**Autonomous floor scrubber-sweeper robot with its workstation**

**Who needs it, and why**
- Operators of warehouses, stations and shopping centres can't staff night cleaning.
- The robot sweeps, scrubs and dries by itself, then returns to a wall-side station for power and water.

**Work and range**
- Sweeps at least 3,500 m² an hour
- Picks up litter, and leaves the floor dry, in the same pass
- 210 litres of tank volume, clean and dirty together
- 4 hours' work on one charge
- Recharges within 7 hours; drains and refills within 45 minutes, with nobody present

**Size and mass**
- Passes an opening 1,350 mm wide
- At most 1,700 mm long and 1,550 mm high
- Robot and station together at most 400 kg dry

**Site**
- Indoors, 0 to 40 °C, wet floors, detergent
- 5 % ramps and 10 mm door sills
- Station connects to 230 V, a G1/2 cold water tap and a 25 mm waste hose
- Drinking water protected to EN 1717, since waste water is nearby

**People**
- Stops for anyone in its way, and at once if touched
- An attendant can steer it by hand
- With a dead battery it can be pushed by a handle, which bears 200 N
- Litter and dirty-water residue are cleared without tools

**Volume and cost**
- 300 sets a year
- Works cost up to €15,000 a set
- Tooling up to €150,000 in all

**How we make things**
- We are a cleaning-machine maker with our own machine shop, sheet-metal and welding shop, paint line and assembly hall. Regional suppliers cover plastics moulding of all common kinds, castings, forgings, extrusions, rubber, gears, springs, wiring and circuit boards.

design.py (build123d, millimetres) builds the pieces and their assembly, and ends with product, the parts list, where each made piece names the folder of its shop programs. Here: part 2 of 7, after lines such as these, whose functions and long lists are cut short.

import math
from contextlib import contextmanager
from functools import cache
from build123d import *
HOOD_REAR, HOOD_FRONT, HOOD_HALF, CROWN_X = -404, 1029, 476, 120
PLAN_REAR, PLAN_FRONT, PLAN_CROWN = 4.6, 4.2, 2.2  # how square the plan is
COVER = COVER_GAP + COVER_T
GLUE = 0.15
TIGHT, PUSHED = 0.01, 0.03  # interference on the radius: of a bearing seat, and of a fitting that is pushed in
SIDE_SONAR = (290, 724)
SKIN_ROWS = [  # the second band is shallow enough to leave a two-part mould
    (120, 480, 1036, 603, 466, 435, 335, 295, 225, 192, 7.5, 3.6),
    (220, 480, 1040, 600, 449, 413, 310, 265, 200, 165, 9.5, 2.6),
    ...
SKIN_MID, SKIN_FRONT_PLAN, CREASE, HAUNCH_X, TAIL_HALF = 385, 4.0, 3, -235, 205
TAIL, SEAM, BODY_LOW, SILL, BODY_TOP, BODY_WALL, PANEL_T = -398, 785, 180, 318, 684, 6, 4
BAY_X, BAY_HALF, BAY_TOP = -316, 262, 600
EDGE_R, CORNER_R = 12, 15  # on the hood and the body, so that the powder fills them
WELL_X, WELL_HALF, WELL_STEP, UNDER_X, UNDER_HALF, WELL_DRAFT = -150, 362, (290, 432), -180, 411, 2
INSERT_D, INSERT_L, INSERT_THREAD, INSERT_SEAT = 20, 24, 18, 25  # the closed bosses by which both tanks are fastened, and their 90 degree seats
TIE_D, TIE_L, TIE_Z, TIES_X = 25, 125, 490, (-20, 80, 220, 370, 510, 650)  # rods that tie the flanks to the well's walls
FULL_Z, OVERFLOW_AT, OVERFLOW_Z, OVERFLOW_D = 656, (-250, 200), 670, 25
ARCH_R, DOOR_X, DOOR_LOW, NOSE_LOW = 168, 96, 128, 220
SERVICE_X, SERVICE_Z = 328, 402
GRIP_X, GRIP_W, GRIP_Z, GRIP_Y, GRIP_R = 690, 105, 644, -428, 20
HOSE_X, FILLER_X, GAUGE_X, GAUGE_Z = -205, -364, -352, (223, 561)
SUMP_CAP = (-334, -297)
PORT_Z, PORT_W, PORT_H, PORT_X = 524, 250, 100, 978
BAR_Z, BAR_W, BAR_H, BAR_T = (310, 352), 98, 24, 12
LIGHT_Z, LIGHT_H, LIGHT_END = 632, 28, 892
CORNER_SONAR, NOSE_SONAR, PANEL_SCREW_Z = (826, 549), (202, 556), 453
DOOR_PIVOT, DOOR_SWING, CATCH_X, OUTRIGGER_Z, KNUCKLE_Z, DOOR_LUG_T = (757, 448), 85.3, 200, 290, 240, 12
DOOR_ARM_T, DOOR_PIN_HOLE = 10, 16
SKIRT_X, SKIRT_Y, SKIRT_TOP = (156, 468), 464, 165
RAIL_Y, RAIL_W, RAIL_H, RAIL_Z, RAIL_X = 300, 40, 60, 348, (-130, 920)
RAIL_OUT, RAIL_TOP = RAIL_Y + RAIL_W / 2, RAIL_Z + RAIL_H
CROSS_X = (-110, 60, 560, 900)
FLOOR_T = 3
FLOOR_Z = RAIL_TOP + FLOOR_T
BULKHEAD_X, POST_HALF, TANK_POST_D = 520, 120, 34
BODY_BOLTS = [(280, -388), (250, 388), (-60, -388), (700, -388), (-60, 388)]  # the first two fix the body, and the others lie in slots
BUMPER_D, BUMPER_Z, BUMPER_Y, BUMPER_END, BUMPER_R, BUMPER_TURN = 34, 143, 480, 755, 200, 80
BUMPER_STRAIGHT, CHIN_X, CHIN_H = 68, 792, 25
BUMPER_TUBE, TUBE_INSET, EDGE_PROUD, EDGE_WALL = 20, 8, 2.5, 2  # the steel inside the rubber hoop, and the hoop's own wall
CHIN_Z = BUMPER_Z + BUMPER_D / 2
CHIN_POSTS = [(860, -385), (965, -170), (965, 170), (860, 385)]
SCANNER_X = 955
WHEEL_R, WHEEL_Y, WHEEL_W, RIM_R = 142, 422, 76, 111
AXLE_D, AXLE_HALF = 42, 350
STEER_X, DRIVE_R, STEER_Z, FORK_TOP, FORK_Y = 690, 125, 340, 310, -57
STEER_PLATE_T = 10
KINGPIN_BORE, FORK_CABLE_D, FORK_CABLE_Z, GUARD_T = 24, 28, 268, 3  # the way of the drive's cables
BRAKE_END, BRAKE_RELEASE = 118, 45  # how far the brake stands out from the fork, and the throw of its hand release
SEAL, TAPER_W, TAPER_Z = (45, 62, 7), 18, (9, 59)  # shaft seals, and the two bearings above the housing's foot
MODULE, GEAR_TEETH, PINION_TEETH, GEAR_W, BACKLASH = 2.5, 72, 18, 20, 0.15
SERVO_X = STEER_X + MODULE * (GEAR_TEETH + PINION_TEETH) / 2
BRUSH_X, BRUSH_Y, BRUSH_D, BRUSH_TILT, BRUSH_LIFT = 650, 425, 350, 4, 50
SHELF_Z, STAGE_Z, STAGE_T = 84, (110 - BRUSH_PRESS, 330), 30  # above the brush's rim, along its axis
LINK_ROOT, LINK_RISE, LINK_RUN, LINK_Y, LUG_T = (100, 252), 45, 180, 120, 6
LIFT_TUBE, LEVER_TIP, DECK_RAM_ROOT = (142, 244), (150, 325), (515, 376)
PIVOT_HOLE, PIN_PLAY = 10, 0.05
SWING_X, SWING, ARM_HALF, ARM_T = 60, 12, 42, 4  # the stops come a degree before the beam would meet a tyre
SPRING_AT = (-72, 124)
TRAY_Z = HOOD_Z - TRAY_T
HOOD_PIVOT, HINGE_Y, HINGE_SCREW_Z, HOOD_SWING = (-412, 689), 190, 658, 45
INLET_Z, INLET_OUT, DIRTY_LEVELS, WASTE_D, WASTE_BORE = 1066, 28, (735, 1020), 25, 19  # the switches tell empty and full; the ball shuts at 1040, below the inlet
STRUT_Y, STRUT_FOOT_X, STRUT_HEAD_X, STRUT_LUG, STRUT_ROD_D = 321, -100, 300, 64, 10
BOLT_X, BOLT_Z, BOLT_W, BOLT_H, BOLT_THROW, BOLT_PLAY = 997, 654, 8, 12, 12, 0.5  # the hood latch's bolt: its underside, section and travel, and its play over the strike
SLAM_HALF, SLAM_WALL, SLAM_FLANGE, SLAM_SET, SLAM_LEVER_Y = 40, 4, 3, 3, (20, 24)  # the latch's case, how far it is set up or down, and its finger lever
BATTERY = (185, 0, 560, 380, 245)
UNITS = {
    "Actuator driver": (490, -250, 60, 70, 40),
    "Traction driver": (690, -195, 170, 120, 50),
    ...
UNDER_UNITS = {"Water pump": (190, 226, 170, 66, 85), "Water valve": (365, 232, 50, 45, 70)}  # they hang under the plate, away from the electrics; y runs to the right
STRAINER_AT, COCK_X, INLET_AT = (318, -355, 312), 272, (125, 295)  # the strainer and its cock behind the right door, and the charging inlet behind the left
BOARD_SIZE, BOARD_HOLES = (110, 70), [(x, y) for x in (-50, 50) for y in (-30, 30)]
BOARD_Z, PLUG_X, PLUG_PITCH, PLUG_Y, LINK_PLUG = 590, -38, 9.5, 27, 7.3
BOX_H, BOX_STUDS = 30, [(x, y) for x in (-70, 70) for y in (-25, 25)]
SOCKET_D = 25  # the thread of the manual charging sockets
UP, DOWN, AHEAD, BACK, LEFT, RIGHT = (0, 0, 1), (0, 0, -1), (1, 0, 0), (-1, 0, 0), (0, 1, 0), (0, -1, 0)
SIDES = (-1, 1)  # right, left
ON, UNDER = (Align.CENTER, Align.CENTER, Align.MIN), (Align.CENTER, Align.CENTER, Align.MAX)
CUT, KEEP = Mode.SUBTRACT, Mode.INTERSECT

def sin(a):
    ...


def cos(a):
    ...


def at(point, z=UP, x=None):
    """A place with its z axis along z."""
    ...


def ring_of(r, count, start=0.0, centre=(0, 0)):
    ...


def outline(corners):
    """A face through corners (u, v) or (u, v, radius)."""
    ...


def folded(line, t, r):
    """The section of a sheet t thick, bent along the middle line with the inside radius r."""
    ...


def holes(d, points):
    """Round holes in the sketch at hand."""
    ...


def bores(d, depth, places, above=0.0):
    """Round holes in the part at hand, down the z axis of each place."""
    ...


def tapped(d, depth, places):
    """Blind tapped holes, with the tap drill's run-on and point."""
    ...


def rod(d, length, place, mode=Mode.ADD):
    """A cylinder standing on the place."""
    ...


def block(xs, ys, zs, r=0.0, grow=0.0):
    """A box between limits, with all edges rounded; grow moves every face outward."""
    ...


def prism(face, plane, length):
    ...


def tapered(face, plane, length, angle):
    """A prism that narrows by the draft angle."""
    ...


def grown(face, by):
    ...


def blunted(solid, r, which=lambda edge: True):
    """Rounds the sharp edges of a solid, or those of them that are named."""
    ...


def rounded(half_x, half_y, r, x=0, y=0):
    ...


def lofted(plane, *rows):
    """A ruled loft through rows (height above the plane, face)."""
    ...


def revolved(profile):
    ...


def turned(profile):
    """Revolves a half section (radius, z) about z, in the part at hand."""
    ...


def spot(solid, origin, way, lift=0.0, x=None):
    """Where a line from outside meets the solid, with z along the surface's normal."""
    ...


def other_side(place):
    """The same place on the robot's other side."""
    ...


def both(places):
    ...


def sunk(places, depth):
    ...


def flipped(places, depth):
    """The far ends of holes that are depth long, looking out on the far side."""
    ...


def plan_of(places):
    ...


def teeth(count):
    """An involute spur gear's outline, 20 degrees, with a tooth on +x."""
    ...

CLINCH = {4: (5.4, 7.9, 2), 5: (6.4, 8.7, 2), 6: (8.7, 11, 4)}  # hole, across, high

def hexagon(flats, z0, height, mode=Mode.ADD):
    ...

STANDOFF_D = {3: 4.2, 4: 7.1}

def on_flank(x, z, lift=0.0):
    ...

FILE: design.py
# ---------------------------------------------------------------- the body and its panels
def skin_wire(row, off):
    z, half, nose, *edges, ridge, dip = row

    def point(a, relief=0.0, half=half):
        """On the plan at the angle a from the nose, right side."""
        n, length = (SKIN_FRONT_PLAN, nose - SKIN_MID) if cos(a) > 0 else (PLAN_REAR, SKIN_MID - HOOD_REAR)
        r = (abs(cos(a)) ** n + abs(sin(a)) ** n) ** (-1 / n)
        normal = Vector(math.copysign(abs(r * cos(a)) ** (n - 1), cos(a)) / length, -abs(r * sin(a)) ** (n - 1) / half).normalized()
        return Vector(SKIN_MID + length * r * cos(a), -half * r * sin(a), z) + normal * (relief + off)

    def angle(x):
        n, length = (SKIN_FRONT_PLAN, nose - SKIN_MID) if x > SKIN_MID else (PLAN_REAR, SKIN_MID - HOOD_REAR)
        u = (x - SKIN_MID) / length
        return math.degrees(math.atan2((1 - abs(u) ** n) ** (1 / n), u))

    def way(a, length):
        return (point(a + 0.1) - point(a - 0.1)).normalized() * length

    reliefs = (0, CREASE, 0, *[ridge + k * dip for k in (0, 1.5, 0.5, 1, 3.5)], 0.6 * ridge + 2 * dip)
    flare, fades = reliefs[-1], (1, 0.6, 0.1, 0, 0)
    angles = [angle(x) for x in (SEAM + 2, *edges, HAUNCH_X)]
    stations = list(zip(angles, reliefs, (70, 80, 20, 20, 22, 22, 20, 20, 25)))
    front = [point(angles[0] * k / 7) for k in range(8)]
    rear = [point(angles[-1] + (150 - angles[-1]) * k / 4, flare * f, HOOD_HALF + (half - HOOD_HALF) * f) for k, f in enumerate(fades)] + [Vector(TAIL - off, -TAIL_HALF, z)]
    shares = lambda b: (0, 0.15, 0.45, 0.8, 1) if b == angles[-1] else (0, 0.5, 1)
    steeper = lambda a, b, rise: off * (math.hypot(1, 1.4 * rise / (point(b) - point(a)).length) - 1)  # keeps the wall even on a band's flank
    runs = [([point(a + (b - a) * f, p + (q - p) * f + (f == 0.5) * steeper(a, b, q - p)) for f in shares(b)], way(a, m), way(b, n)) for (a, p, m), (b, q, n) in zip(stations, stations[1:])]
    runs.append((rear, runs[-1][2], Vector(0, 65, 0)))
    left = lambda points: [Vector(q.X, -q.Y, q.Z) for q in reversed(points)]
    back = lambda v: Vector(-v.X, v.Y, 0)
    runs = [(left(front)[:-1] + front, back(runs[0][1]), runs[0][1]), *runs, *[(left(points), back(end), back(start)) for points, start, end in reversed(runs)]]
    curves = [Edge.make_spline(points, tangents=ends, parameters=list(range(len(points))), scale=False) for points, *ends in runs]
    return Wire([*curves, Edge.make_line(rear[-1], left(rear)[0])])


@cache
def skin(off=0.0):
    """The outer form below the split, or the same surface moved out by off."""
    return Solid.make_loft([skin_wire(row, off) for row in SKIN_ROWS])


@cache
def on_skin(x, z, lift=0.0):
    return spot(skin(), (x, -700, z), LEFT, lift)


@cache
def on_nose(y, z, lift=0.0):
    return spot(skin(), (1300, y, z), BACK, lift, LEFT)


def arch():
    """The wheel arch: an arc that runs out straight toward the tail."""
    knee = Vector(-ARCH_R * cos(36), WHEEL_R + ARCH_R * sin(36))
    heel = knee - Vector(sin(36), cos(36)) * 200
    corners = [Vector(ARCH_R, WHEEL_R), Vector(ARCH_R, heel.Y), heel, knee]
    return Face(Wire([Edge.make_three_point_arc(knee, (0, WHEEL_R + ARCH_R), corners[0]), *[Edge.make_line(a, b) for a, b in zip(corners, corners[1:])]]))


def body_side():
    x = DOOR_X - 4
    side = outline([(-600, BODY_LOW), (x, BODY_LOW), (x, SILL, 4), (SEAM, SILL, CORNER_R), (SEAM, BODY_TOP, CORNER_R), (-600, BODY_TOP)]).cut(arch()).faces()[0]
    for r, corner in ((40, (-ARCH_R, BODY_LOW)), (CORNER_R, (x, WHEEL_R + ARCH_R - 30))):
        side = side.fillet_2d(r, side.vertices().sort_by_distance(corner)[:1])
    return side


def well_plan():
    """The room for the battery and the drivers, with a notch for the suction hose."""
    x, y = WELL_STEP
    notch = [(WELL_X, 32, 24), (HOSE_X - 35, 32, 25), (HOSE_X - 35, -32, 25), (WELL_X, -32, 24)]
    return outline([(900, -WELL_HALF), (900, y), (x, y, 14), (x, WELL_HALF, 24), (WELL_X, WELL_HALF, 25), *notch, (WELL_X, -WELL_HALF, 25)])


def well_flare(z):
    return (z - FLOOR_Z) * sin(WELL_DRAFT) / cos(WELL_DRAFT)


def well(wall):
    """It widens upward, so that the body comes off the mould's core."""
    top = BODY_TOP + 6
    return Pos(0, 0, top) * tapered(grown(well_plan(), wall + well_flare(top)), Plane.XY, top - 200, WELL_DRAFT).mirror(Plane.XY)


def on_well(y, z):
    """On the well's rear wall."""
    return at((WELL_X - well_flare(z), y, z), (cos(WELL_DRAFT), 0, sin(WELL_DRAFT)))


def underside(wall):
    """The room for the frame, which runs out into the bay at the rear."""
    right = [(-500, -BAY_HALF, 0), (UNDER_X, -BAY_HALF, 16), (UNDER_X, -UNDER_HALF, 14), (900, -UNDER_HALF, 0)]
    plan = outline(right + [(x, -y, r) for x, y, r in reversed(right)])
    side = outline([(-450, 0), (850, 0), (850, FLOOR_Z), (BAY_X, FLOOR_Z, EDGE_R), (BAY_X, BAY_TOP, 18), (-450, BAY_TOP)])
    room = prism(grown(plan, wall), Plane.XY.offset(100), 600) & prism(grown(side, wall), Plane.XZ.offset(-600), 1200)
    return blunted(room, 10 + wall, lambda e: e.center().Z > FLOOR_Z - 1 and -440 < e.center().X < 840)


def body_form(wall=0.0):
    """The body as it leaves the mould; with a wall, the room for the water."""
    body = (skin(-wall) & prism(grown(body_side(), -wall), Plane.XZ.offset(-600), 1200)).cut(
        well(wall),
        underside(wall),
        block((SERVICE_X, 900), (250, 700), (SERVICE_Z, 800), 55, wall),
        block((GRIP_X - GRIP_W / 2, GRIP_X + GRIP_W / 2), (-600, GRIP_Y), (GRIP_Z, 800), GRIP_R, wall),
    )

    def leads(edge):
        """The edges that are rounded first, so that the rims run on round them."""
        box = edge.bounding_box()
        across = box.size.X < 0.1 and box.size.Z < 0.1 and max(box.max.Y, -box.min.Y) > 445
        bay = box.max.X < TAIL + 20 and BODY_LOW + 20 < box.max.Z < BAY_TOP + wall + 1
        ceiling = abs(edge.center().Z - FLOOR_Z - wall) < 0.1 and box.size.Z < 0.1 and box.min.X < SEAM - 20
        return across or bay or ceiling

    return blunted(blunted(body, CORNER_R - wall, leads), EDGE_R - wall)


HINGE_INSERTS = [at((TAIL, s * HINGE_Y + dy, HINGE_SCREW_Z), BACK) for s in SIDES for dy in (-18, 18)]
BAY_INSERTS = [at((BAY_X, s * 188, 501), BACK) for s in SIDES]
BODY_INSERTS = [at((x, y, FLOOR_Z), DOWN) for x, y in BODY_BOLTS]
CEILING_INSERTS = [at((-362, s * 86, BAY_TOP), DOWN) for s in SIDES]
GAUGE_HOLES = [at((GAUGE_X, BAY_HALF, z), RIGHT) for z in GAUGE_Z]
BODY_TAILS = [at((-270, s * BAY_HALF, 209), (0, -s, 0)) for s in SIDES] + [on_well(120, 655)]  # two outlets and the inlet
FULL_SWITCH, OVERFLOW = on_well(-95, FULL_Z), at((*OVERFLOW_AT, FLOOR_Z), DOWN)
FILLER = at((FILLER_X, 0, BODY_TOP))
SUMP = at((*SUMP_CAP, BODY_LOW), DOWN)
SEAT_DEPTH = (INSERT_SEAT - INSERT_D) / 2


def boss_seats(places):
    """Countersinks for the spin-weld bosses, in the part at hand."""
    add([place * revolved([(0, 1), (INSERT_SEAT / 2 + 1, 1), (INSERT_D / 2, -SEAT_DEPTH), (0, -SEAT_DEPTH)]) for place in places], mode=CUT)


@cache
def ties():
    """On the inside of each flank, as far forward as the water reaches."""
    right = [spot(skin(-BODY_WALL), (x, -700, TIE_Z), LEFT, -0.1) for x in TIES_X]
    return right + [other_side(place) for x, place in zip(TIES_X, right) if x < WELL_STEP[0]]


def make_body():
    with BuildPart() as p:
        add(body_form())
        add(body_form(BODY_WALL), mode=CUT)
        drilled = [(12, GAUGE_HOLES), (16, BODY_TAILS), (INSERT_D, BODY_INSERTS + CEILING_INSERTS + HINGE_INSERTS + BAY_INSERTS), (22, [FULL_SWITCH]), (OVERFLOW_D, [OVERFLOW]), (38, [FILLER, SUMP])]
        add([place * Solid.make_cylinder(d / 2, BODY_WALL + 2, Plane.XY.offset(-BODY_WALL - 1)) for d, places in drilled for place in places], mode=CUT)
        boss_seats(BODY_INSERTS + CEILING_INSERTS + HINGE_INSERTS + BAY_INSERTS)
        bores(TIE_D, TIE_L / 2, sunk(ties(), TIE_L / 2))
    return p.part


def make_insert(d):
    """A boss with a blind brass thread: no water reaches the screw. The driver spins it by four pockets, and presses its cone into the countersink until it is flush.
    Cone and shank come 0.5 oversize, and that melts into the weld; it is drawn as welded."""
    r = INSERT_D / 2
    with BuildPart() as p:
        turned([(d / 2, 0), (INSERT_SEAT / 2, 0), (r, -SEAT_DEPTH), (r, 2 - INSERT_L), (r - 2, -INSERT_L), (0, -INSERT_L), (0, -INSERT_THREAD), (d / 2, -INSERT_THREAD)])
        bores(3, 4, [Pos(x, y) for x, y in ring_of(7.5, 4, 45)])
    return p.part


def make_tank_tie():
    """It goes in through the well's wall, is spin-welded to the inside of the flank, and is then welded round its stub. A full tank pulls 50 N on each, and moves the flank 1.2 mm above the doors."""
    with BuildPart() as p:
        Cylinder(TIE_D / 2, TIE_L, align=UNDER)
    return p.part


def make_pipe(d, length):
    """Polyethylene pipe that is welded through a tank's wall; its outer end is z = 0."""
    with BuildPart() as p:
        Cylinder(d / 2, length, align=UNDER)
        Cylinder(d / 2 - 3, length, align=UNDER, mode=CUT)
    return p.part


def make_level_switch():
    """Goes in from outside, and its nut swells a rubber sleeve in the hole."""
    with BuildPart() as p:
        turned([(0, -68), (8, -68, 3), (8, -30), (4, -28), (4, -18), (10, -16), (11 + PUSHED, -13), (11 + PUSHED, 0), (14, 0), (14, 4), (6, 4), (6, 16), (0, 16)])
        hexagon(19, 4, 7)
    return p.part


def make_hose_tail(hole, hose):
    """Spin-welded into a tank's wall."""
    bore, tip = hose / 2 - (3 if hose > 20 else 2), hose / 2
    with BuildPart() as p:
        turned([(bore, -6), (hole / 2 - 0.5, -6), (hole / 2, -5.5), (hole / 2, 0), (hole / 2 + 7, 0), (hole / 2 + 7, 4), (tip, 4), (tip, 24), (tip - 0.8, 28), (bore, 28)])
    return p.part


CAP = at((-390, 0, 730), (-1, 0, 1), LEFT)


def make_filler_neck():
    with BuildPart() as p:
        with BuildLine() as path:
            FilletPolyline((FILLER_X, 0, BODY_TOP - 6), (FILLER_X, 0, BODY_TOP + 20), (CAP * Pos(0, 0, 3.23)).position, radius=24)
        with BuildSketch(Plane((FILLER_X, 0, BODY_TOP - 6))):
            Circle(19)
            Circle(15.5, mode=CUT)
        sweep(path=path.line)
        add(FILLER * Solid.make_cylinder(24, 3).cut(Solid.make_cylinder(17, 3)))
    return p.part


def make_cap(d):
    """A fluted screw cap on an M38 x 3 neck."""
    with BuildPart() as p:
        turned([(19, -10), (d / 2, -10), (d / 2, 10, 3), (0, 10), (0, 3.23), (19, 3.23)])
        add([Solid.make_cylinder(4, 14, Plane((x, y, -3))) for x, y in ring_of(d / 2 + 2, 10)], mode=CUT)
    return p.part


def make_sump_neck():
    with BuildPart() as p:
        turned([(15, -6), (19, -6), (19, 0), (23, 0), (23, 3), (19, 3), (19, 18), (15, 18)])
    return p.part


def make_level_gauge():
    y = BAY_HALF - 12
    with BuildPart() as p:
        rod(16, GAUGE_Z[1] - GAUGE_Z[0], at((GAUGE_X, y, GAUGE_Z[0])))
        low, top = GAUGE_Z
        half = [(21, low - 24, 5), (21, low + 20, 4), (13, low + 20, 3), (13, top - 20, 3), (21, top - 20, 4), (21, top + 24, 5)]
        frame = outline([(GAUGE_X + u, z, r) for u, z, r in half] + [(GAUGE_X - u, z, r) for u, z, r in reversed(half)])
        extrude(Plane.XZ.offset(2 - BAY_HALF) * frame, 3, dir=RIGHT)
        for z, hole in zip(GAUGE_Z, GAUGE_HOLES):
            add(block((GAUGE_X - 12, GAUGE_X + 12), (y - 8.6, BAY_HALF - 2), (z - 14, z + 14), 3))
            add(hole * revolved([(0, 3), (4, 3), (4, -9), (4.5, -9), (3.6, -14), (0, -14)]))
            rod(5, 26, hole * Pos(0, 0, -14), CUT)
        rod(11, GAUGE_Z[1] - GAUGE_Z[0], at((GAUGE_X, y, GAUGE_Z[0])), CUT)
    return p.part


def make_tank_grommet():
    """The gauge's barbed stub squeezes it by a sixth in the tank's wall."""
    with BuildPart() as p:
        turned([(3.6, 2), (9, 2), (9, 0), (6, 0), (6, -7), (6.6, -7), (5.6, -9), (3.6, -9)])
    return p.part


def panel(region):
    """The part of the skin that lies in a region, as a formed panel."""
    add(region)
    add(skin(), mode=KEEP)
    add(skin(-PANEL_T), mode=CUT)


def panel_screws():
    """Two through the nose's flanks, two through the service door."""
    level = lambda p: at(p.origin, (p.z_dir.X, p.z_dir.Y, 0))
    nose, *door = [level(Plane(on_skin(x, PANEL_SCREW_Z, lift))) for x, lift in ((CORNER_SONAR[0], 0.1), (430, 0.3), (690, 0.4))]
    return both([nose]) + [other_side(p) for p in door]


def sonars():
    upright = on_skin(*CORNER_SONAR, 0.1) * Rot(0, 0, 90)
    return both([on_flank(*SIDE_SONAR, COVER + 0.35)]) + both([upright, on_nose(-NOSE_SONAR[0], NOSE_SONAR[1], 0.1)])


NOSE_X = SKIN_ROWS[2][2]
BARS = [at((NOSE_X + 0.3, 0, z), AHEAD, LEFT) for z in BAR_Z]
BAR_SCREWS = [b * Pos(dy, 0, -PANEL_T - 0.5) * Rot(180, 0, 0) for b in BARS for dy in (-30, 30)]
TERMINALS, POST_H = flipped(BARS, 0), 15
NOSE_LENS, NOSE_NOTCH = (0, 420), (105, 12)


def window(z, w, h, r):
    """An opening on the centre line, as (y, z)."""
    return outline([(-w / 2, z - h / 2, r), (w / 2, z - h / 2, r), (w / 2, z + h / 2, r), (-w / 2, z + h / 2, r)])


def port_window(grow=0):
    return window(PORT_Z, PORT_W + 2 * grow, PORT_H + 2 * grow, 32 + grow)


def nose_notch():
    """The finger hold under the hood's rim."""
    half, low = NOSE_NOTCH[0] / 2, BODY_TOP - NOSE_NOTCH[1]
    return outline([(10 - half, low, 8), (half - 10, low, 8), (half + 10, BODY_TOP + 12, 6), (-half - 10, BODY_TOP + 12, 6)])


def make_nose():
    with BuildPart() as p:
        panel(block((SEAM + 4, 1100), (-600, 600), (NOSE_LOW, BODY_TOP)))
        add([prism(w, Plane.YZ.offset(1000), 100) for w in (port_window(), nose_notch())], mode=CUT)
        drilled = [(5.5, panel_screws()[:2]), (5.5, flipped(BAR_SCREWS, PANEL_T)), (16.5, sonars()[2:] + BARS), (22.3, [on_nose(*NOSE_LENS)]), (10, [on_nose(0, LIGHT_Z)])]
        add([place * Solid.make_cylinder(d / 2, 10, Plane.XY.offset(-7)) for d, places in drilled for place in places], mode=CUT)
    return p.part


def make_head_light():
    with BuildPart() as p:
        add(prism(outline([(LIGHT_END, LIGHT_Z - LIGHT_H / 2, 6), (1100, LIGHT_Z - LIGHT_H / 2), (1100, LIGHT_Z + LIGHT_H / 2), (LIGHT_END, LIGHT_Z + LIGHT_H / 2, 6)]), Plane.XZ.offset(-600), 1200))
        add(skin(3), mode=KEEP)
        add(skin(GLUE), mode=CUT)
    return p.part


PORT_WALL = 3
PORT_SCREWS = [at((PORT_X + PORT_WALL, s * 85, PORT_Z), AHEAD) for s in SIDES]


def port_form(wall=0.0):
    cup = lofted(Plane.YZ.offset(PORT_X), (wall, port_window(1 - wall)), (80, port_window(4 - wall)))
    return cup.fillet(6 - wall, cup.edges().group_by(Axis.X)[0])

def make_port_cup():
    """The pocket behind the nose's window, with the socket for the draining probe."""
    behind_nose = skin(-PANEL_T - GLUE)
    with BuildPart() as p:
        add(prism(port_window(13), Plane.YZ.offset(1000), 60).cut(Pos(-2.5, 0, 0) * behind_nose))
        add(port_form())
        add(behind_nose, mode=KEEP)
        with Locations(at((PORT_X, 0, PORT_Z), BACK)):
            Cone(WASTE_D / 2 + 0.4, WASTE_D / 2, 26, align=ON)
        add(port_form(PORT_WALL), mode=CUT)
        with Locations(at((PORT_X + PORT_WALL, 0, PORT_Z), BACK)):
            Cone(WASTE_BORE / 2, WASTE_BORE / 2 + 0.5, 26 + PORT_WALL, align=ON, mode=CUT)
        bores(5.5, PORT_WALL, PORT_SCREWS)
    return p.part


def make_charge_bar():
    with BuildPart() as p:
        with BuildSketch(Plane.YZ):
            with Locations((0, BAR_T / 2)):
                RectangleRounded(BAR_H, BAR_T, 2)
        extrude(amount=BAR_W / 2, both=True)
        tapped(5, 7, [at((x, 0, 0), DOWN) for x in (-30, 30)])
        tapped(6, 6, [at((0, 0, 0), DOWN)])
    return p.part


def make_terminal_post():
    """It stands free in its hole in the nose, so that bar, post and lug are clamped metal to metal."""
    with BuildPart() as p:
        hexagon(13, 0, POST_H)
        Cylinder(3, 5, align=UNDER)
        bores(6, 11, [Pos(0, 0, POST_H)])
    return p.part


def make_cable_lug():
    with BuildPart() as p:
        flat_plate(0, 2, rounded(11, 6, 5, 5), (6.4, [(0, 0)]))
        rod(8, 16, at((13, 0, 4), AHEAD))
        rod(5.5, 13, at((16, 0, 4), AHEAD), CUT)
    return p.part


def door_outline():
    rear = Vector(DOOR_X, WHEEL_R + math.sqrt(ARCH_R**2 - DOOR_X**2))
    corners = [(DOOR_X, DOOR_LOW), (560, DOOR_LOW, 30), (600, 163, 40), (SEAM - 2, 163), (SEAM - 2, SILL - 4), (DOOR_X, SILL - 4)]
    slot = outline([(744, 150), (800, 150), (800, NOSE_LOW), (744, NOSE_LOW, 26)])
    return outline(corners).cut(arch(), slot).faces().sort_by_distance((400, rear.Y, 0))[0]


def make_side_door(side):
    with BuildPart() as p:
        panel(prism(door_outline(), Plane.XZ.offset(-side * 400), -side * 200))
    return p.part


def make_service_door():
    with BuildPart() as p:
        low = SERVICE_Z + 4
        panel(prism(outline([(SERVICE_X + 4, low, 51), (660, low), (672, low + 14, 12), (722, low + 14, 12), (734, low), (SEAM - 2, low), (SEAM - 2, BODY_TOP), (SERVICE_X + 4, BODY_TOP)]), Plane.XZ.offset(-400), -200))
        bores(5.5, 7, panel_screws()[2:], 2)
    return p.part


def door_lining(zs):
    """The plan of the room behind the right door between two heights."""
    room = skin(-PANEL_T - GLUE)
    low, high = [Pos(0, 0, -z) * (room & Pos(400, -500, z) * Face.make_rect(800, 200)).faces()[0] for z in zs]
    return (low & high).faces()[0]


LUG_Z = (KNUCKLE_Z + DOOR_LUG_T / 2, OUTRIGGER_Z - 0.5 - DOOR_LUG_T / 2)


def make_door_lug():
    """Two are bonded inside each door, and turn on the arm's pin."""
    x, y = DOOR_PIVOT[0], -DOOR_PIVOT[1]
    with BuildPart() as p:
        with BuildSketch():
            add(outline([(x - 110, -500), (x - 110, y - 14, 3), (x - 22, y + 17, 20), (x + 17, y + 17, 16), (x + 17, -500)]))
            add(door_lining(LUG_Z[:1] * 2), mode=KEEP)
            holes(DOOR_PIN_HOLE + 0.3, [(x, y)])
        extrude(amount=DOOR_LUG_T / 2, both=True)
    return p.part


BATTEN_Z, BATTEN_T = SKIRT_TOP - 14, 12
SKIRT_SCREWS = [(x, BATTEN_Z) for x in (200, 320, 440)]


def make_skirt_batten():
    """Bonded inside the door, it carries the skirt."""
    with BuildPart() as p:
        with BuildSketch():
            add(outline([(178, -500), (SKIRT_X[1] - 8, -500), (SKIRT_X[1] - 8, -SKIRT_Y), (178, -SKIRT_Y)]))
            add(door_lining([BATTEN_Z + s * BATTEN_T / 2 for s in SIDES]), mode=KEEP)
        extrude(amount=BATTEN_T / 2, both=True)
        add([at((x, -SKIRT_Y, 0), LEFT) * revolved([(0, 0), (1.4, 0), (1.4, -9), (0, -9.84)]) for x, _ in SKIRT_SCREWS], mode=CUT)
    return p.part


def striker():
    """The face of the magnet inside the right door."""
    return at(on_skin(CATCH_X, OUTRIGGER_Z + 11, -PANEL_T - GLUE - 3).position, RIGHT)


def make_skirt():
    with BuildPart() as p:
        with BuildSketch(Plane.XZ):
            add(outline([(SKIRT_X[0], 1), (SKIRT_X[1], 1), (SKIRT_X[1], SKIRT_TOP, 3), (SKIRT_X[0] + 18, SKIRT_TOP, 3), (SKIRT_X[0], DOOR_LOW)]))
            holes(4.5, SKIRT_SCREWS)
        extrude(amount=2, both=True)
    return p.part


def make_skirt_strip():
    with BuildPart() as p:
        with BuildSketch(Plane.XZ):
            with Locations(SKIRT_SCREWS[1]):
                RectangleRounded(270, 20, 3)
            holes(4, SKIRT_SCREWS)
        extrude(amount=1, both=True)
    return p.part


def panel_brackets():
    """Upright, just behind the panel screws."""
    planes = [Plane(s * Pos(0, 0, -PANEL_T - 0.5)) for s in panel_screws()]
    return [at((q.origin.X, q.origin.Y, FLOOR_Z), UP, (q.z_dir.X, q.z_dir.Y, 0)) for q in planes]


BRACKET_FOOT, BRACKET_T = [(-94, 0), (-112, 0)], 5


def make_panel_bracket():
    high, t = PANEL_SCREW_Z - FLOOR_Z, BRACKET_T
    with BuildPart() as p:
        extrude(Plane.XZ * folded([(-122, t / 2), (-t / 2, t / 2), (-t / 2, high + 10)], t, t), 10, both=True)
        bores(5.5, t, [at((x, y, t)) for x, y in BRACKET_FOOT])
        bores(5, t, [at((0, 0, high), AHEAD)])
    return p.part


BAY_SPACER = 3.5
BAY_FACE = BAY_X - BAY_SPACER - 2
COVER_SCREWS = [(s * 44, 229) for s in SIDES]
BAY_WALL, WEDGE_Y = 2.5, 200
WEDGE_SCREWS = [(s * WEDGE_Y + dy, 235) for s in SIDES for dy in (-22, 22)]
EYE_SCREWS, RADAR_Z = [(s * 25.5, 570) for s in SIDES], 579


def make_bay_panel():
    h = BAY_HALF - 22
    with BuildPart() as p:
        with BuildSketch(Plane.YZ.offset(BAY_FACE)):
            half = [(90, 329, 14), (90, 262, 14), (150, 200, 4), (h, 200, 4), (h, BAY_TOP - 19, 4)]  # the notch widens for the swinging hose
            add(outline(half + [(-y, z, r) for y, z, r in reversed(half)]))
            holes(6.6, [(s.position.Y, s.position.Z) for s in BAY_INSERTS])
            holes(10, [(0, RADAR_Z - 11)])
            holes(3.8, WEDGE_SCREWS + EYE_SCREWS)
        extrude(amount=2)
    return p.part


def visor(side, plan, r, low):
    """A cover that stands off the bay's panel at x = 0, from its side view and its plan; its underside rises by 3 degrees from the height low."""
    solid = prism(outline(side), Plane.XZ.offset(-150), 300) & prism(outline([(x, s * y) for s, (x, y) in zip((-1, -1, 1, 1), plan + plan[::-1])]), Plane.XY, 400)
    solid = solid.solids()[0]
    solid = solid.fillet(r, [e for e in solid.edges() if abs(e.center().Y) > 1 and e.center().Z > 101 and e.center().X < -0.1])
    return solid.cut(at((0, 0, low), (sin(3), 0, cos(3))) * block((-200, 200), (-200, 200), (-200, 0)))


def screw_bosses(form, points):
    """Bosses on the panel's face that run into the cover's wall, with holes for 3.5 mm tapping screws, in the part at hand."""
    places = [at((0, y, z), AHEAD) for y, z in points]
    add([place * Solid.make_cone(3.7, 3.4, 30, Plane.XY.offset(-30)) & form(1) for place in places])
    add([place * Solid.make_cone(1.5, 1.2, 30, Plane(origin=(0, 0, 0), z_dir=DOWN)) & form(BAY_WALL) for place in places], mode=CUT)


def arm_cover_form(w=0.0):
    return visor([(w - 64, 100), (w - 64, 188 - 0.4 * w, 20 - w), (0, 252 - 1.4 * w), (0, 100)], [(0, 69 - w), (-100, 66 - w)], 14 - w, 157)


def make_arm_cover():
    """The sloping cover over the suction hose. It rides on the squeegee's carrier."""
    with BuildPart() as p:
        add(arm_cover_form())
        add(arm_cover_form(BAY_WALL), mode=CUT)
        screw_bosses(arm_cover_form, COVER_SCREWS)
    return p.part


def wedge_form(w=0.0):
    return visor([(w - 40, 100), (w - 40, 213 - 0.4 * w, 7 - w), (0.4 * w - 15, 245 - w, 7 - w), (0, 246 - w), (0, 100)], [(0, 40 - w), (-50, 38.5 - w)], 4 - w, 201)


def make_bay_wedge():
    """A small hood in each lower corner of the bay."""
    with BuildPart() as p:
        add(wedge_form())
        add(wedge_form(BAY_WALL), mode=CUT)
        screw_bosses(wedge_form, [(s * 22, WEDGE_SCREWS[0][1]) for s in SIDES])
    return p.part


EYE_TOP = [(0, 540), (0, BAY_TOP - 20), (-17.5, BAY_TOP - 19), (-17.5, BAY_TOP - 1), (-60, BAY_TOP - 3), (-60, 540)]  # clear of the ceiling's round corner


def eye_form(w=0.0):
    wings = tapered(outline([(-130, 609 + 1.15 * w), (-30, 552 + w, 70 - w), (30, 552 + w, 70 - w), (130, 609 + 1.15 * w)]), Plane(origin=(0, 0, 0), x_dir=RIGHT, z_dir=BACK), 20 - w, 2)
    lens = tapered(rounded(22 - w, 28 - w, 6 - w, 0, 586), Plane(origin=(-10, 0, 0), x_dir=RIGHT, z_dir=BACK), 40 - w, 2)
    return wings.fuse(lens) & prism(outline(EYE_TOP), Plane.XZ.offset(-150), 300)


def make_bay_eye():
    """The bulge under the bay's ceiling; the rear radar looks through its end."""
    with BuildPart() as p:
        add(eye_form())
        add(eye_form(BAY_WALL), mode=CUT)
        screw_bosses(eye_form, EYE_SCREWS)
    return p.part


RADAR = at((BAY_FACE - 50 + BAY_WALL + 0.05, 0, RADAR_Z), AHEAD, LEFT)


def make_radar():
    with BuildPart() as p:
        flat_plate(0, 10, rounded(15, 13, 3))
    return p.part


# ---------------------------------------------------------------- the frame
def side_plate(t, corners, *drilled):
    """A plate along the robot, centred on y = 0, in the part at hand; drilled: (diameter, points)."""
    with BuildSketch(Plane.XZ) as sketch:
        add(outline(corners))
        for d, points in drilled:
            holes(d, points)
    extrude(sketch.sketch, t / 2, both=True)


def flat_plate(z, t, corners, *drilled):
    """A level plate from z up, in the part at hand."""
    with BuildSketch(Plane.XY.offset(z)) as sketch:
        add(corners if isinstance(corners, Face) else outline(corners))
        for d, points in drilled:
            holes(d, points)
    extrude(sketch.sketch, t)


def make_box_tube(length, w=RAIL_W, h=RAIL_H, wall=3, r=5):
    """Along x, centred."""
    with BuildPart() as p:
        with BuildSketch(Plane.YZ):
            RectangleRounded(w, h, r)
            RectangleRounded(w - 2 * wall, h - 2 * wall, r - wall, mode=CUT)
        extrude(amount=length / 2, both=True)
    return p.part


def make_rail():
    return make_box_tube(RAIL_X[1] - RAIL_X[0])


def make_cross_member():
    return make_box_tube(2 * RAIL_Y - RAIL_W)


def make_swing_member():
    with BuildPart() as p:
        add(make_cross_member())
        bores(24, RAIL_H, [at((0, 0, -RAIL_H / 2), DOWN)])
    return p.part


def ears(x, y, length, *rest):
    return [(x + s * (length / 2 + 8), y) for s in SIDES]


BATTERY_SCREWS = [(BATTERY[0] + dx, s * (BATTERY[3] / 2 + 13)) for dx in (-205, 205) for s in SIDES]
POST_SCREWS = [(x - 24, s * 90) for x in (BULKHEAD_X, PORT_X) for s in SIDES]
STRUT_FEET = [Pos(STRUT_FOOT_X, s * (STRUT_Y + 4.5), FLOOR_Z) * Rot(0, 0, 90 - 90 * s) for s in SIDES]
STRUT_HEADS = [Pos(STRUT_HEAD_X, s * (STRUT_Y + 4.5), TRAY_Z) * Rot(90 - 90 * s, 90 + 90 * s, 0) for s in SIDES]
STRUT_SCREWS = [(-12, 23), (12, 23)]
STRUT_FOOT_SCREWS, STRUT_HEAD_SCREWS = [[b * at((x, y, 0), DOWN) for b in brackets for x, y in STRUT_SCREWS] for brackets in (STRUT_FEET, STRUT_HEADS)]
CABLE_HOLES = [(497, -168), (497, 168), (103, 250), (20, 344)]
UNDER_FLOOR = at((0, 0, RAIL_TOP), DOWN)
UNDER_NUTS = plan_of(UNDER_FLOOR * Pos(*e) for unit in UNDER_UNITS.values() for e in ears(*unit))


def floor_nuts():
    """The clinch nuts under the floor plate, by thread."""
    return {
        6: BATTERY_SCREWS + POST_SCREWS,
        5: [e for unit in UNITS.values() for e in ears(*unit)] + plan_of(b * Pos(*f) for b in panel_brackets() for f in BRACKET_FOOT),
    }


def make_floor_plate():
    with BuildPart() as p:
        with BuildSketch(Plane.XY.offset(RAIL_TOP)):
            add(outline([(WELL_X, -400, 10), (985, -400, 160), (985, 400, 160), (WELL_X, 400, 10)]))
            add(outline([(615, -78, 30), (852, -78, 30), (852, 78, 30), (615, 78, 30)]), mode=CUT)
            add(outline([(105, -160, 40), (430, -160, 40), (430, 160, 40), (105, 160, 40)]), mode=CUT)
            holes(40, CABLE_HOLES)
            holes(9, BODY_BOLTS[:2])
            with Locations(*BODY_BOLTS[2:]):  # polyethylene grows 15 times as much as steel
                SlotCenterToCenter(6, 9, mode=CUT)
            holes(6.6, plan_of(STRUT_FOOT_SCREWS))
            holes(CLINCH[5][0], UNDER_NUTS)
            for d, points in floor_nuts().items():
                holes(CLINCH[d][0], points)
        extrude(amount=FLOOR_T)
    return p.part


def make_tank_post():
    """Four of them carry the tray under the dirty-water tank."""
    with BuildPart() as p:
        Cylinder(TANK_POST_D / 2, TRAY_Z - 3 - FLOOR_Z, align=ON)
        Cylinder(TANK_POST_D / 2 - 2, TRAY_Z - 3 - FLOOR_Z, align=ON, mode=CUT)
    return p.part


def make_axle_plate():
    with BuildPart() as p:
        side_plate(8, [(-88, 400, 5), (-88, 104, 12), (36, 104, 25), (88, 400, 5)], (AXLE_D + 0.4, [(0, WHEEL_R)]), (4, [SPRING_AT]), (70, [(-10, 265)]))
    return p.part


def make_axle_tube():
    with BuildPart() as p:
        Cylinder(AXLE_D / 2, 2 * AXLE_HALF)
        Cylinder(AXLE_D / 2 - 4, 2 * AXLE_HALF, mode=CUT)
    return p.part


def make_stub_axle():
    """z = 0 is the wheel's middle; the seat takes two 6205 bearings and their spacer, and ends short of them, so that the end washer clamps all three."""
    end, tip = AXLE_HALF - WHEEL_Y, 27.7
    with BuildPart() as p:
        turned([(0, end - 30), (16, end - 30), (16.9, end - 29), (16.9, end), (21, end), (21, end + 8), (16.5, end + 12), (16.5, -30), (12.5, -30), (12.5, tip - 1), (11.8, tip), (0, tip)])
        tapped(8, 16, [at((0, 0, tip))])
    return p.part


SWING_STOP_X = -28
SWING_STOP_Y = ARM_HALF / cos(SWING) + (SWING_X - SWING_STOP_X) * sin(SWING) / cos(SWING) + LUG_T / 2


def make_swing_stop():
    with BuildPart() as p:
        side_plate(LUG_T, [(SWING_STOP_X, 98, 2), (28, 98, 2), (28, 171, 20), (SWING_STOP_X, 171, 20)], (AXLE_D + 0.4, [(0, WHEEL_R)]))
    return p.part


def make_swing_pin():
    """It runs through both walls of its cross member, and is welded to each."""
    with BuildPart() as p:
        turned([(0, 81.8), (9.3, 81.8), (9.97, 82.6), (9.97, 170.2), (14, 170.2), (14, RAIL_Z), (11.9, RAIL_Z), (11.9, RAIL_TOP - 1.5), (10.9, RAIL_TOP - 0.5), (0, RAIL_TOP - 0.5)])
        tapped(8, 16, [at((0, 0, 81.8), DOWN)])
    return p.part


HOUSING_SCREWS = ring_of(53, 4, 45)
SERVO_SCREWS = [(x, y) for x in (-31, 31) for y in (-31, 31)]


def make_steering_plate():
    x0, x1 = CROSS_X[2] - RAIL_W / 2, CROSS_X[3] + RAIL_W / 2
    with BuildPart() as p:
        flat_plate(RAIL_Z - STEER_PLATE_T, STEER_PLATE_T, [(x0 + 8, -130, 8), (x1 - 8, -130, 8), (x1 - 8, 130, 8), (x0 + 8, 130, 8)], (80.3, [(STEER_X, 0)]), (54.3, [(SERVO_X, 0)]),
                   (10, [(STEER_X + x, y) for x, y in HOUSING_SCREWS]), (6, [(SERVO_X + x, y) for x, y in SERVO_SCREWS]))
    return p.part


def brush_frame(side):
    """z along the side brush's axis from its rim, y outward."""
    return Pos(BRUSH_X, side * BRUSH_Y, BRUSH_D / 2 * sin(BRUSH_TILT) + 0.1) * Rot(0, BRUSH_TILT, 0) * Rot(0, 0, 90 - 90 * side)


STAGE_BACK = RAIL_OUT + LUG_T - BRUSH_Y
STAGE_SCREWS = [(x, z) for x in (-18, 18) for z in (125, 270)]
TABLE_SCREWS = [(x, z) for x in (-20, 20) for z in (130, 160)]
BRUSH_MOTOR_SCREWS = ring_of(21, 4, 45)


def make_brush_hanger():
    screws = [(brush_frame(1) * Pos(x, 0, z)).position for x, z in STAGE_SCREWS]
    with BuildPart() as p:
        side_plate(LUG_T, [(BRUSH_X - 32, 112, 8), (BRUSH_X + 48, 112, 8), (BRUSH_X + 70, 400, 5), (BRUSH_X - 40, 400, 5)], (5.5, [(q.X, q.Z) for q in screws]))
    return p.part


STRAINER_SCREWS = [(x, STRAINER_AT[2] + 26) for x in (COCK_X - 20, STRAINER_AT[0] + 14)]


def make_strainer_hanger():
    (x0, z), (x1, _) = STRAINER_SCREWS
    with BuildPart() as p:
        side_plate(LUG_T, [(x0 - 14, z - 38, 8), (x1 + 14, z - 38, 8), (x1 + 14, 400, 5), (x0 - 14, 400, 5)], (5, STRAINER_SCREWS))
    return p.part


def make_inlet_hanger():
    x, z = INLET_AT
    with BuildPart() as p:
        side_plate(LUG_T, [(x - 26, z - 45, 8), (x + 26, z - 45, 8), (x + 26, 400, 5), (x - 26, 400, 5)], (SOCKET_D + 0.5, [INLET_AT]))
    return p.part


def make_link_hanger():
    (x, z), face = LINK_ROOT, SWING_X + RAIL_W / 2
    with BuildPart() as p:
        side_plate(LUG_T, [(SWING_X - 15, RAIL_Z), (x - 18, z - 16, 12), (x + 16, z - 16, 12), (x + 16, RAIL_Z, 10), (face + 12, RAIL_TOP - 6, 4), (face, RAIL_TOP - 6), (face, RAIL_Z)], (PIVOT_HOLE, [(x, z), (x, z + LINK_RISE)]))
    return p.part


def make_ram_lug():
    x, z = DECK_RAM_ROOT
    with BuildPart() as p:
        side_plate(LUG_T, [(x - 13, z - 14, 12), (CROSS_X[2] - RAIL_W / 2, RAIL_Z + 5), (CROSS_X[2] - RAIL_W / 2, RAIL_TOP - 5), (x - 13, z + 14, 12)], (PIVOT_HOLE, [(x, z)]))
    return p.part


def make_outrigger():
    with BuildPart() as p:
        extrude(Plane.YZ * folded([(RAIL_OUT + 2.5, 400), (RAIL_OUT + 2.5, OUTRIGGER_Z + 2.5), (DOOR_PIVOT[1] + 10, OUTRIGGER_Z + 2.5)], 5, 6), 10, both=True)
        with BuildSketch(Plane.XY.offset(OUTRIGGER_Z)):
            with Locations((0, DOOR_PIVOT[1])):
                SlotCenterToCenter(3, 8.4, rotation=90)  # the catch is set to the door
        extrude(amount=5, mode=CUT)
    return p.part


def make_door_arm():
    y, mid = DOOR_PIVOT[1], DOOR_ARM_T / 2
    with BuildPart() as p:
        extrude(Plane.YZ * folded([(RAIL_OUT + mid, 400), (RAIL_OUT + mid, OUTRIGGER_Z + mid), (y + 14, OUTRIGGER_Z + mid)], DOOR_ARM_T, 15), 25, both=True)
        extrude(outline([(-25, 300), (25, 300), (25, y - 70), (13, y - 30), (13, y + 13, 13), (-13, y + 13, 13), (-13, y - 30), (-25, y - 70)]), 410, mode=KEEP)
        bores(DOOR_PIN_HOLE, DOOR_ARM_T, [at((0, y, OUTRIGGER_Z + DOOR_ARM_T))])
    return p.part


def make_door_catch():
    with BuildPart() as p:
        add(block((-10, 10), (-12, -striker().position.Y - DOOR_PIVOT[1]), (0, 13), 1))
        Cylinder(4, 10, align=UNDER)
    return p.part


def make_chin_hanger():
    with BuildPart() as p:
        side_plate(LUG_T, [(805, CHIN_Z + 4), (875, CHIN_Z + 4), (905, 400, 5), (790, 400, 5)], (45, [(845, 290)]))
    return p.part


BUMPER_BOW = (BUMPER_Y - BUMPER_R * (1 - cos(BUMPER_TURN)) - BUMPER_STRAIGHT * sin(BUMPER_TURN)) / cos(BUMPER_TURN)  # the radius of its middle


def bumper_line(inset=0.0, start=BUMPER_END):
    """The bumper's middle line at z = 0, or a line inset from it."""
    centre = Vector(BUMPER_END + BUMPER_STRAIGHT, BUMPER_R - BUMPER_Y)
    corner = [centre + Vector(sin(a), -cos(a)) * (BUMPER_R - inset) for a in (0, BUMPER_TURN / 2, BUMPER_TURN)]
    near = [Vector(start, corner[0].Y), *corner, corner[2] + Vector(cos(BUMPER_TURN), sin(BUMPER_TURN)) * BUMPER_STRAIGHT]
    nose = Vector(near[-1].X + (BUMPER_BOW - inset) * (1 - sin(BUMPER_TURN)), 0)
    q = [*near, nose, *[Vector(v.X, -v.Y) for v in reversed(near)]]
    return [Edge.make_line(*run) if len(run) == 2 else Edge.make_three_point_arc(*run) for run in (q[:2], q[1:4], q[3:5], q[4:7], q[6:8], q[7:10], q[9:])]


def chin_outline(inset, start):
    line = bumper_line(inset, start)
    return Wire([*line, Edge.make_line(line[-1] @ 1, line[0] @ 0)])


TUBE_END, TUBE_Z = BUMPER_END + 8, CHIN_Z - BUMPER_TUBE / 2


def make_bumper():
    with BuildPart() as p:
        with BuildSketch(Plane((TUBE_END, TUBE_INSET - BUMPER_Y, TUBE_Z), z_dir=AHEAD)):
            Circle(BUMPER_TUBE / 2)
            Circle(BUMPER_TUBE / 2 - 2, mode=CUT)
        sweep(path=Pos(0, 0, TUBE_Z) * Wire(bumper_line(TUBE_INSET, TUBE_END)))
    return p.part


def make_safety_edge():
    """A hollow rubber profile with closed ends, bonded round the bumper's tube. It switches after 2 mm and gives 11 more, which stops the robot from its docking speed of 0.1 m/s."""
    r, tube = BUMPER_D / 2 - GLUE, BUMPER_TUBE / 2 + GLUE
    with BuildPart() as p:
        for wall, start, mode in ((0, BUMPER_END, Mode.ADD), (EDGE_WALL, BUMPER_END + 4, CUT)):
            with BuildSketch(Plane((start, -BUMPER_Y, BUMPER_Z), x_dir=LEFT, z_dir=AHEAD)):
                with Locations((-EDGE_PROUD, 0)):
                    Circle(r - wall)
                with Locations((TUBE_INSET, TUBE_Z - BUMPER_Z)):
                    Circle(tube + wall, mode=CUT)
                with Locations((TUBE_INSET - 1 - wall, 0)):
                    Rectangle(BUMPER_D, 2 * BUMPER_D, align=(Align.MIN, Align.CENTER), mode=CUT)
            sweep(path=Pos(0, 0, BUMPER_Z) * Wire(bumper_line(0, start)), mode=mode)
    return p.part


def make_tube_plug(d):
    with BuildPart() as p:
        turned([(0, -14), (d / 2 - 3, -14), (d / 2 - 2 + PUSHED, -12), (d / 2 - 2 + PUSHED, 0), (d / 2, 0), (d / 2, 3, 2), (0, 3)])
    return p.part


SCANNER_SCREWS = [(SCANNER_X, s * 20) for s in SIDES]


def make_chin_plate():
    with BuildPart() as p:
        shape = Face(chin_outline(-3, CHIN_X)).cut(outline([(700, -290), (895, -290, 60), (895, 290, 60), (700, 290)])).faces()[0]
        flat_plate(CHIN_Z, 4, shape, (STANDOFF_D[4], CHIN_POSTS), (4.5, SCANNER_SCREWS))
    return p.part


def chin_form(wall=0.0, below=0.0):
    """Its flank slopes at 45 degrees."""
    low, top = CHIN_Z + 4.5, CHIN_Z + CHIN_H + 3
    inset = lambda z: 6 + (z - low) + wall * math.sqrt(2)
    form = Solid.make_loft([Pos(0, 0, z) * chin_outline(inset(z), CHIN_X - 12) for z in (low - below, top - wall)], True)
    return form.fillet(8 - wall, form.edges().group_by(Axis.Z)[-1].sort_by(Axis.X)[1:])


def make_chin_cover():
    with BuildPart() as p:
        add(chin_form())
        add(chin_form(3, 1), mode=CUT)
        add(prism(Face(chin_outline(7.5, CHIN_X - 6)), Plane.XY.offset(CHIN_Z), 40), mode=KEEP)
        add(prism(outline([(700, -600), (CHIN_X, -600), (CHIN_X, -340), (900, -340, 40), (900, 340, 40), (CHIN_X, 340), (CHIN_X, 600), (700, 600)]), Plane.XY.offset(CHIN_Z), 60), mode=CUT)
        top = CHIN_Z + CHIN_H + 3
        bores(68, 4, [at((SCANNER_X, 0, top))])
        bores(4.5, 4, [at((x, y, top)) for x, y in CHIN_POSTS])
    return p.part


def make_scanner():
    with BuildPart() as p:
        turned([(0, 0), (32, 0), (32, 28), (28, 28), (24, 52, 3), (0, 52)])
        bores(4, 8, [at((0, s * 20, 0), DOWN) for s in SIDES])
    return p.part


BUFFER_Z = TRAY_Z - 6


def post(x):
    """A channel standing across the robot, on which the hood rests, in the part at hand."""
    extrude(Plane.XZ * folded([(x - 42, FLOOR_Z + 1.5), (x - 1.5, FLOOR_Z + 1.5), (x - 1.5, BUFFER_Z - 1.5), (x - 32, BUFFER_Z - 1.5)], 3, 3), POST_HALF - 20, both=True)
    bores(6.6, 3, [at((x - 24, s * 90, FLOOR_Z + 3)) for s in SIDES])


BOARD = at((BULKHEAD_X + 7, 0, BOARD_Z), AHEAD, LEFT)


def make_bulkhead():
    with BuildPart() as p:
        post(BULKHEAD_X)
        bores(STANDOFF_D[3], 3, [BOARD * Pos(x, y, -7) for x, y in BOARD_HOLES])
        bores(4, 3, [BOARD * Pos(x, y, -7) for x, y in BOX_STUDS])
    return p.part


SLAM_SCREWS = [at((PORT_X + SLAM_FLANGE, s * 26, BOLT_Z - 18), AHEAD, UP) for s in SIDES]


def make_nose_post():
    with BuildPart() as p:
        post(PORT_X)
        bores(CLINCH[5][0], 3, sunk(PORT_SCREWS, PORT_WALL))
        bores(CLINCH[6][0], 3, sunk(SLAM_SCREWS, SLAM_FLANGE))
        bores(40, 3, [at((PORT_X, 0, PORT_Z), AHEAD)])
    return p.part


# ---------------------------------------------------------------- wheels and steering
HUB_SEAT = 26 - TIGHT
HUB = [(HUB_SEAT, -33.5), (26.5, -34), (35, -34), (37, -6, 4), (101, 17, 4), (103, -36), (RIM_R - 1, -36), (RIM_R, -35), (RIM_R, 35), (RIM_R - 1, 36), (96, 36), (95, 24, 2), (52, 8, 3), (44, 28, 3), (35, 30), (34.5, 34), (26.5, 34), (HUB_SEAT, 33.5), (HUB_SEAT, 13), (22, 13), (22, -15), (HUB_SEAT, -15)]


def hub_ribs():
    sector = tapered(outline([(40, -11.5), (110, -30.5), (110, 30.5), (40, 11.5)]), Plane.XY, 35, 3)
    rib = sector & revolved([(46, 5), (98, 22), (98, 32.5), (46, 12.5)])
    return [Rot(0, 0, 60 * k + 30) * rib for k in range(6)]


def make_wheel_hub():
    """Its bores take two 6205 bearings."""
    with BuildPart() as p:
        turned(HUB)
        add(hub_ribs())
    return p.part


def make_tyre(rim, r, width):
    with BuildPart() as p:
        turned([(rim + 0.05, -width / 2), (r, -width / 2, 10), (r, width / 2, 10), (rim + 0.05, width / 2)])
    return p.part


def make_hub_cap():
    with BuildPart() as p:
        turned([(21, 29), (25.4, 29), (26.02, 30), (26.02, 34), (34, 34), (34, 36), (29, 43), (0, 43), (0, 38), (21, 38)])
    return p.part


def make_end_washer():
    with BuildPart() as p:
        flat_plate(0, 3, Face(Wire.make_circle(16)), (9, [(0, 0)]))
    return p.part


GEAR_SCREWS = ring_of(44, 4, 45)
DRIVE_SCREWS = ring_of(78, 6, 30, (0, DRIVE_R))
FORK_CABLE = at((0, FORK_Y, FORK_CABLE_Z), LEFT)
DRIVE_PLUG_Y, DRIVE_PLUG_Z, HARNESS_Z = FORK_Y - 103, DRIVE_R + 61, 540  # where the cables enter the drive, and the height at which they come to the kingpin


def make_fork():
    with BuildPart() as p:
        extrude(Plane.YZ * folded([(FORK_Y - 5, DRIVE_R - 94), (FORK_Y - 5, FORK_TOP - 5), (62, FORK_TOP - 5)], 10, 15), 94, both=True)
        extrude(Plane.XZ * outline([(-94, DRIVE_R - 94, 93), (94, DRIVE_R - 94, 93), (94, 400), (-94, 400)]), 100, both=True, mode=KEEP)
        bores(132, 10, [at((0, FORK_Y, DRIVE_R), LEFT)])
        bores(9, 10, [at((x, FORK_Y, z), LEFT) for x, z in DRIVE_SCREWS])
        bores(FORK_CABLE_D, 10, [FORK_CABLE])
        bores(36.3, 10, [at((0, 0, FORK_TOP))])
        bores(8, 10, [at((x, y * 0.8, FORK_TOP)) for x, y in GEAR_SCREWS])
    return p.part


def make_cable_guard():
    """A stirrup under the fork's top. The drive's cables lie in it, and it keeps them off the tyre."""
    z, top = FORK_CABLE_Z - 7.5 - GUARD_T / 2, FORK_TOP - 10
    with BuildPart() as p:
        extrude(Plane.XZ.offset(-16) * folded([(-42, top), (-42, z), (42, z), (42, top)], GUARD_T, GUARD_T), 1 - FORK_Y, dir=RIGHT)
    return p.part


KINGPIN_TOP, SEAL_RING = 130, 10


def make_kingpin():
    """The lower 32007 bearing is pressed on, and the upper slides, so that the nut sets their play; the drive's cables run through it."""
    shoulder = STEER_Z + TAPER_Z[0] - FORK_TOP
    relief, fit_r, bore = shoulder + 72, 17.5 - TIGHT, KINGPIN_BORE / 2
    with BuildPart() as p:
        turned([(bore, -9), (bore + 1, -10), (17.3, -10), (18, -9.3), (18, 0), (26, 0), (26, 23), (SEAL[0] / 2, 26), (SEAL[0] / 2, shoulder - 1.5), (SEAL[0] / 2 - 0.8, shoulder), (17.5 + TIGHT, shoulder), (17.5 + TIGHT, shoulder + TAPER_W), (fit_r, shoulder + TAPER_W + 2),
                (fit_r, relief), (16.2, relief), (16.2, relief + 3.5), (fit_r, relief + 3.5), (fit_r, KINGPIN_TOP - 1.2), (16.3, KINGPIN_TOP), (bore + 1, KINGPIN_TOP), (bore, KINGPIN_TOP - 1)])
    return p.part


HOUSING_SEAT = 31 - TIGHT
HOUSING_TOP = TAPER_Z[1] + TAPER_W + SEAL[2] + 2
HOUSING = [(HOUSING_SEAT, 0.5), (31.5, 0), (39.4, 0), (40, 0.6), (40, 8), (65, 8), (65, 18), (40, 18), (40, HOUSING_TOP - 1), (39, HOUSING_TOP), (31.5, HOUSING_TOP), (HOUSING_SEAT, HOUSING_TOP - 0.5),
           (HOUSING_SEAT, TAPER_Z[1]), (27.5, TAPER_Z[1]), (27.5, TAPER_Z[0] + TAPER_W), (HOUSING_SEAT, TAPER_Z[0] + TAPER_W)]
NIPPLE = at((-40, 0, (sum(TAPER_Z) + TAPER_W) / 2), BACK)


def make_steering_housing():
    with BuildPart() as p:
        turned(HOUSING)
        bores(11, 10, [at((x, y, 18)) for x, y in HOUSING_SCREWS])
        bores(6, 14, [NIPPLE])
    return p.part

def make_shaft_seal():
    """Its lip presses on the shaft, toward z = 0."""
    shaft, seat, wide = SEAL[0] / 2, SEAL[1] / 2, SEAL[2]
    with BuildPart() as p:
        turned([(seat, 0), (seat, wide), (shaft + 0.5, wide), (shaft - 0.2, 2), (shaft + 1, 0.5), (shaft + 2.5, 0.5), (shaft + 2.5, wide - 2), (seat - 2, wide - 2), (seat - 2, 0)])
    return p.part


def make_grease_nipple():
    with BuildPart() as p:
        turned([(0, -5.5), (3, -5.5), (3, 0), (2.4, 3), (2.4, 6.5), (3.25, 8), (2, 10.5), (0, 10.5)])
        hexagon(7, 0, 3)
    return p.part


def make_lock_nut():
    """Three grub screws press its steel insert on to the thread, so it needs no keyway."""
    with BuildPart() as p:
        turned([(17.5, 0), (22, 0), (26, 3), (26, 9), (17.5, 9)])
        add([Rot(0, 0, 90 * k) * block((24, 27), (-2.5, 2.5), (0, 9)) for k in range(4)], mode=CUT)
        bores(2, 2.5, [at((x, y, 5.5), (x, y, 0)) for x, y in ring_of(26, 3, 15)])
    return p.part


def make_steering_gear():
    with BuildPart() as p:
        flat_plate(0, GEAR_W, teeth(GEAR_TEETH), (52.1, [(0, 0)]), (9, [(x, y * 0.8) for x, y in GEAR_SCREWS]))
    return p.part


PINION_SET = at((17, 0, GEAR_W + 7), AHEAD)


def make_steering_pinion():
    """For a 16 mm shaft with a 5 x 5 key."""
    with BuildPart() as p:
        extrude(teeth(PINION_TEETH), GEAR_W)
        Cylinder(17, GEAR_W + 14, align=ON)
        Cylinder(8, GEAR_W + 14, align=ON, mode=CUT)
        add(block((0, 10.3), (-2.5, 2.5), (0, GEAR_W + 14)), mode=CUT)
        bores(5, 8, [PINION_SET])
    return p.part


def make_servo():
    """Its flange stands on z = 0."""
    with BuildPart() as p:
        flat_plate(0, 8, [(-40, -40, 6), (40, -40, 6), (40, 40, 6), (-40, 40, 6)], (6.6, SERVO_SCREWS))
        turned([(0, -2.5), (27, -2.5), (27, 0), (34, 0), (34, 85), (31, 85), (31, 200, 4), (0, 200)])
        add(block((-12, 12), (28, 42), (165, 190), 2))
        rod(16.1, 32, Pos(0, 0, -3), CUT)
    return p.part


def make_servo_shaft():
    with BuildPart() as p:
        rod(15.98, 65.9, Pos(0, 0, -37))
        add(block((4, 10), (-2.48, 2.48), (-35, -5)))
    return p.part


BRAKE_FACE = at((0, FORK_Y - BRAKE_END, DRIVE_R), RIGHT, (-cos(BRAKE_RELEASE / 2), 0, sin(BRAKE_RELEASE / 2)))


def make_drive_motor():
    """Motor, brake and gear housing of the wheel drive, along y through the fork."""
    with BuildPart() as p:
        add(at((0, FORK_Y, DRIVE_R), LEFT) * revolved([(0, -BRAKE_END), (48, -BRAKE_END, 3), (48, -92), (62, -92, 6), (62, -12), (65.8, -10), (65.8, 0), (90, 0), (90, 10), (60, 10), (60, 90), (0, 90)]))
        add(block((-16, 16), (DRIVE_PLUG_Y - 13, DRIVE_PLUG_Y + 13), (DRIVE_R + 40, DRIVE_PLUG_Z), 3))
        bores(8, 10, [at((x, FORK_Y, z), RIGHT) for x, z in DRIVE_SCREWS])
        bores(12.1, 20, [BRAKE_FACE])
        for turn, side in ((0, -1), (BRAKE_RELEASE, 1)):  # the lever's stops
            rod(6, 6, BRAKE_FACE * Rot(0, 0, turn) * Pos(38, side * 9.05))
    return p.part


def make_brake_lever():
    """Reached through the right door. It latches the brake open without power, so that the robot can be pushed; its switch then bars the drive."""
    with BuildPart() as p:
        flat_plate(0.1, 5, rounded(32, 6, 5, 32))  # short enough to pass through the fork
        rod(32, 5, Pos(0, 0, 0.1))
        rod(12, 20, Pos(0, 0, -19.8))
    return p.part


def make_drive_hub():
    with BuildPart() as p:
        turned([(60.05, -44), (97, -44), (97, 44), (88, 44), (80, 38), (30, 38), (26, 46), (0, 46), (0, 33.1), (60.05, 33.1)])
    return p.part


# ---------------------------------------------------------------- side brushes
TABLE_Y = STAGE_BACK + STAGE_T
BRUSH_SET = at((16, 0, 68), AHEAD)


def make_lift_stage():
    with BuildPart() as p:
        add(block((-28, 28), (STAGE_BACK, STAGE_BACK + 20), (STAGE_Z[0], STAGE_Z[1] - 45)))
        add([block((-28, 28), (STAGE_BACK, STAGE_BACK + 28), zs) for zs in ((STAGE_Z[0], STAGE_Z[0] + 5), (175 + BRUSH_LIFT, STAGE_Z[1] - 45))])
        add([block(sorted((s * 22, s * 28)), (STAGE_BACK, STAGE_BACK + 12), (STAGE_Z[0] + 5, 175 + BRUSH_LIFT)) for s in SIDES], mode=CUT)
        rod(28, 45, at((0, STAGE_BACK + 14.5, STAGE_Z[1] - 45)))
        bores(5, 10, [at((x, STAGE_BACK, z), RIGHT) for x, z in STAGE_SCREWS])
    return p.part
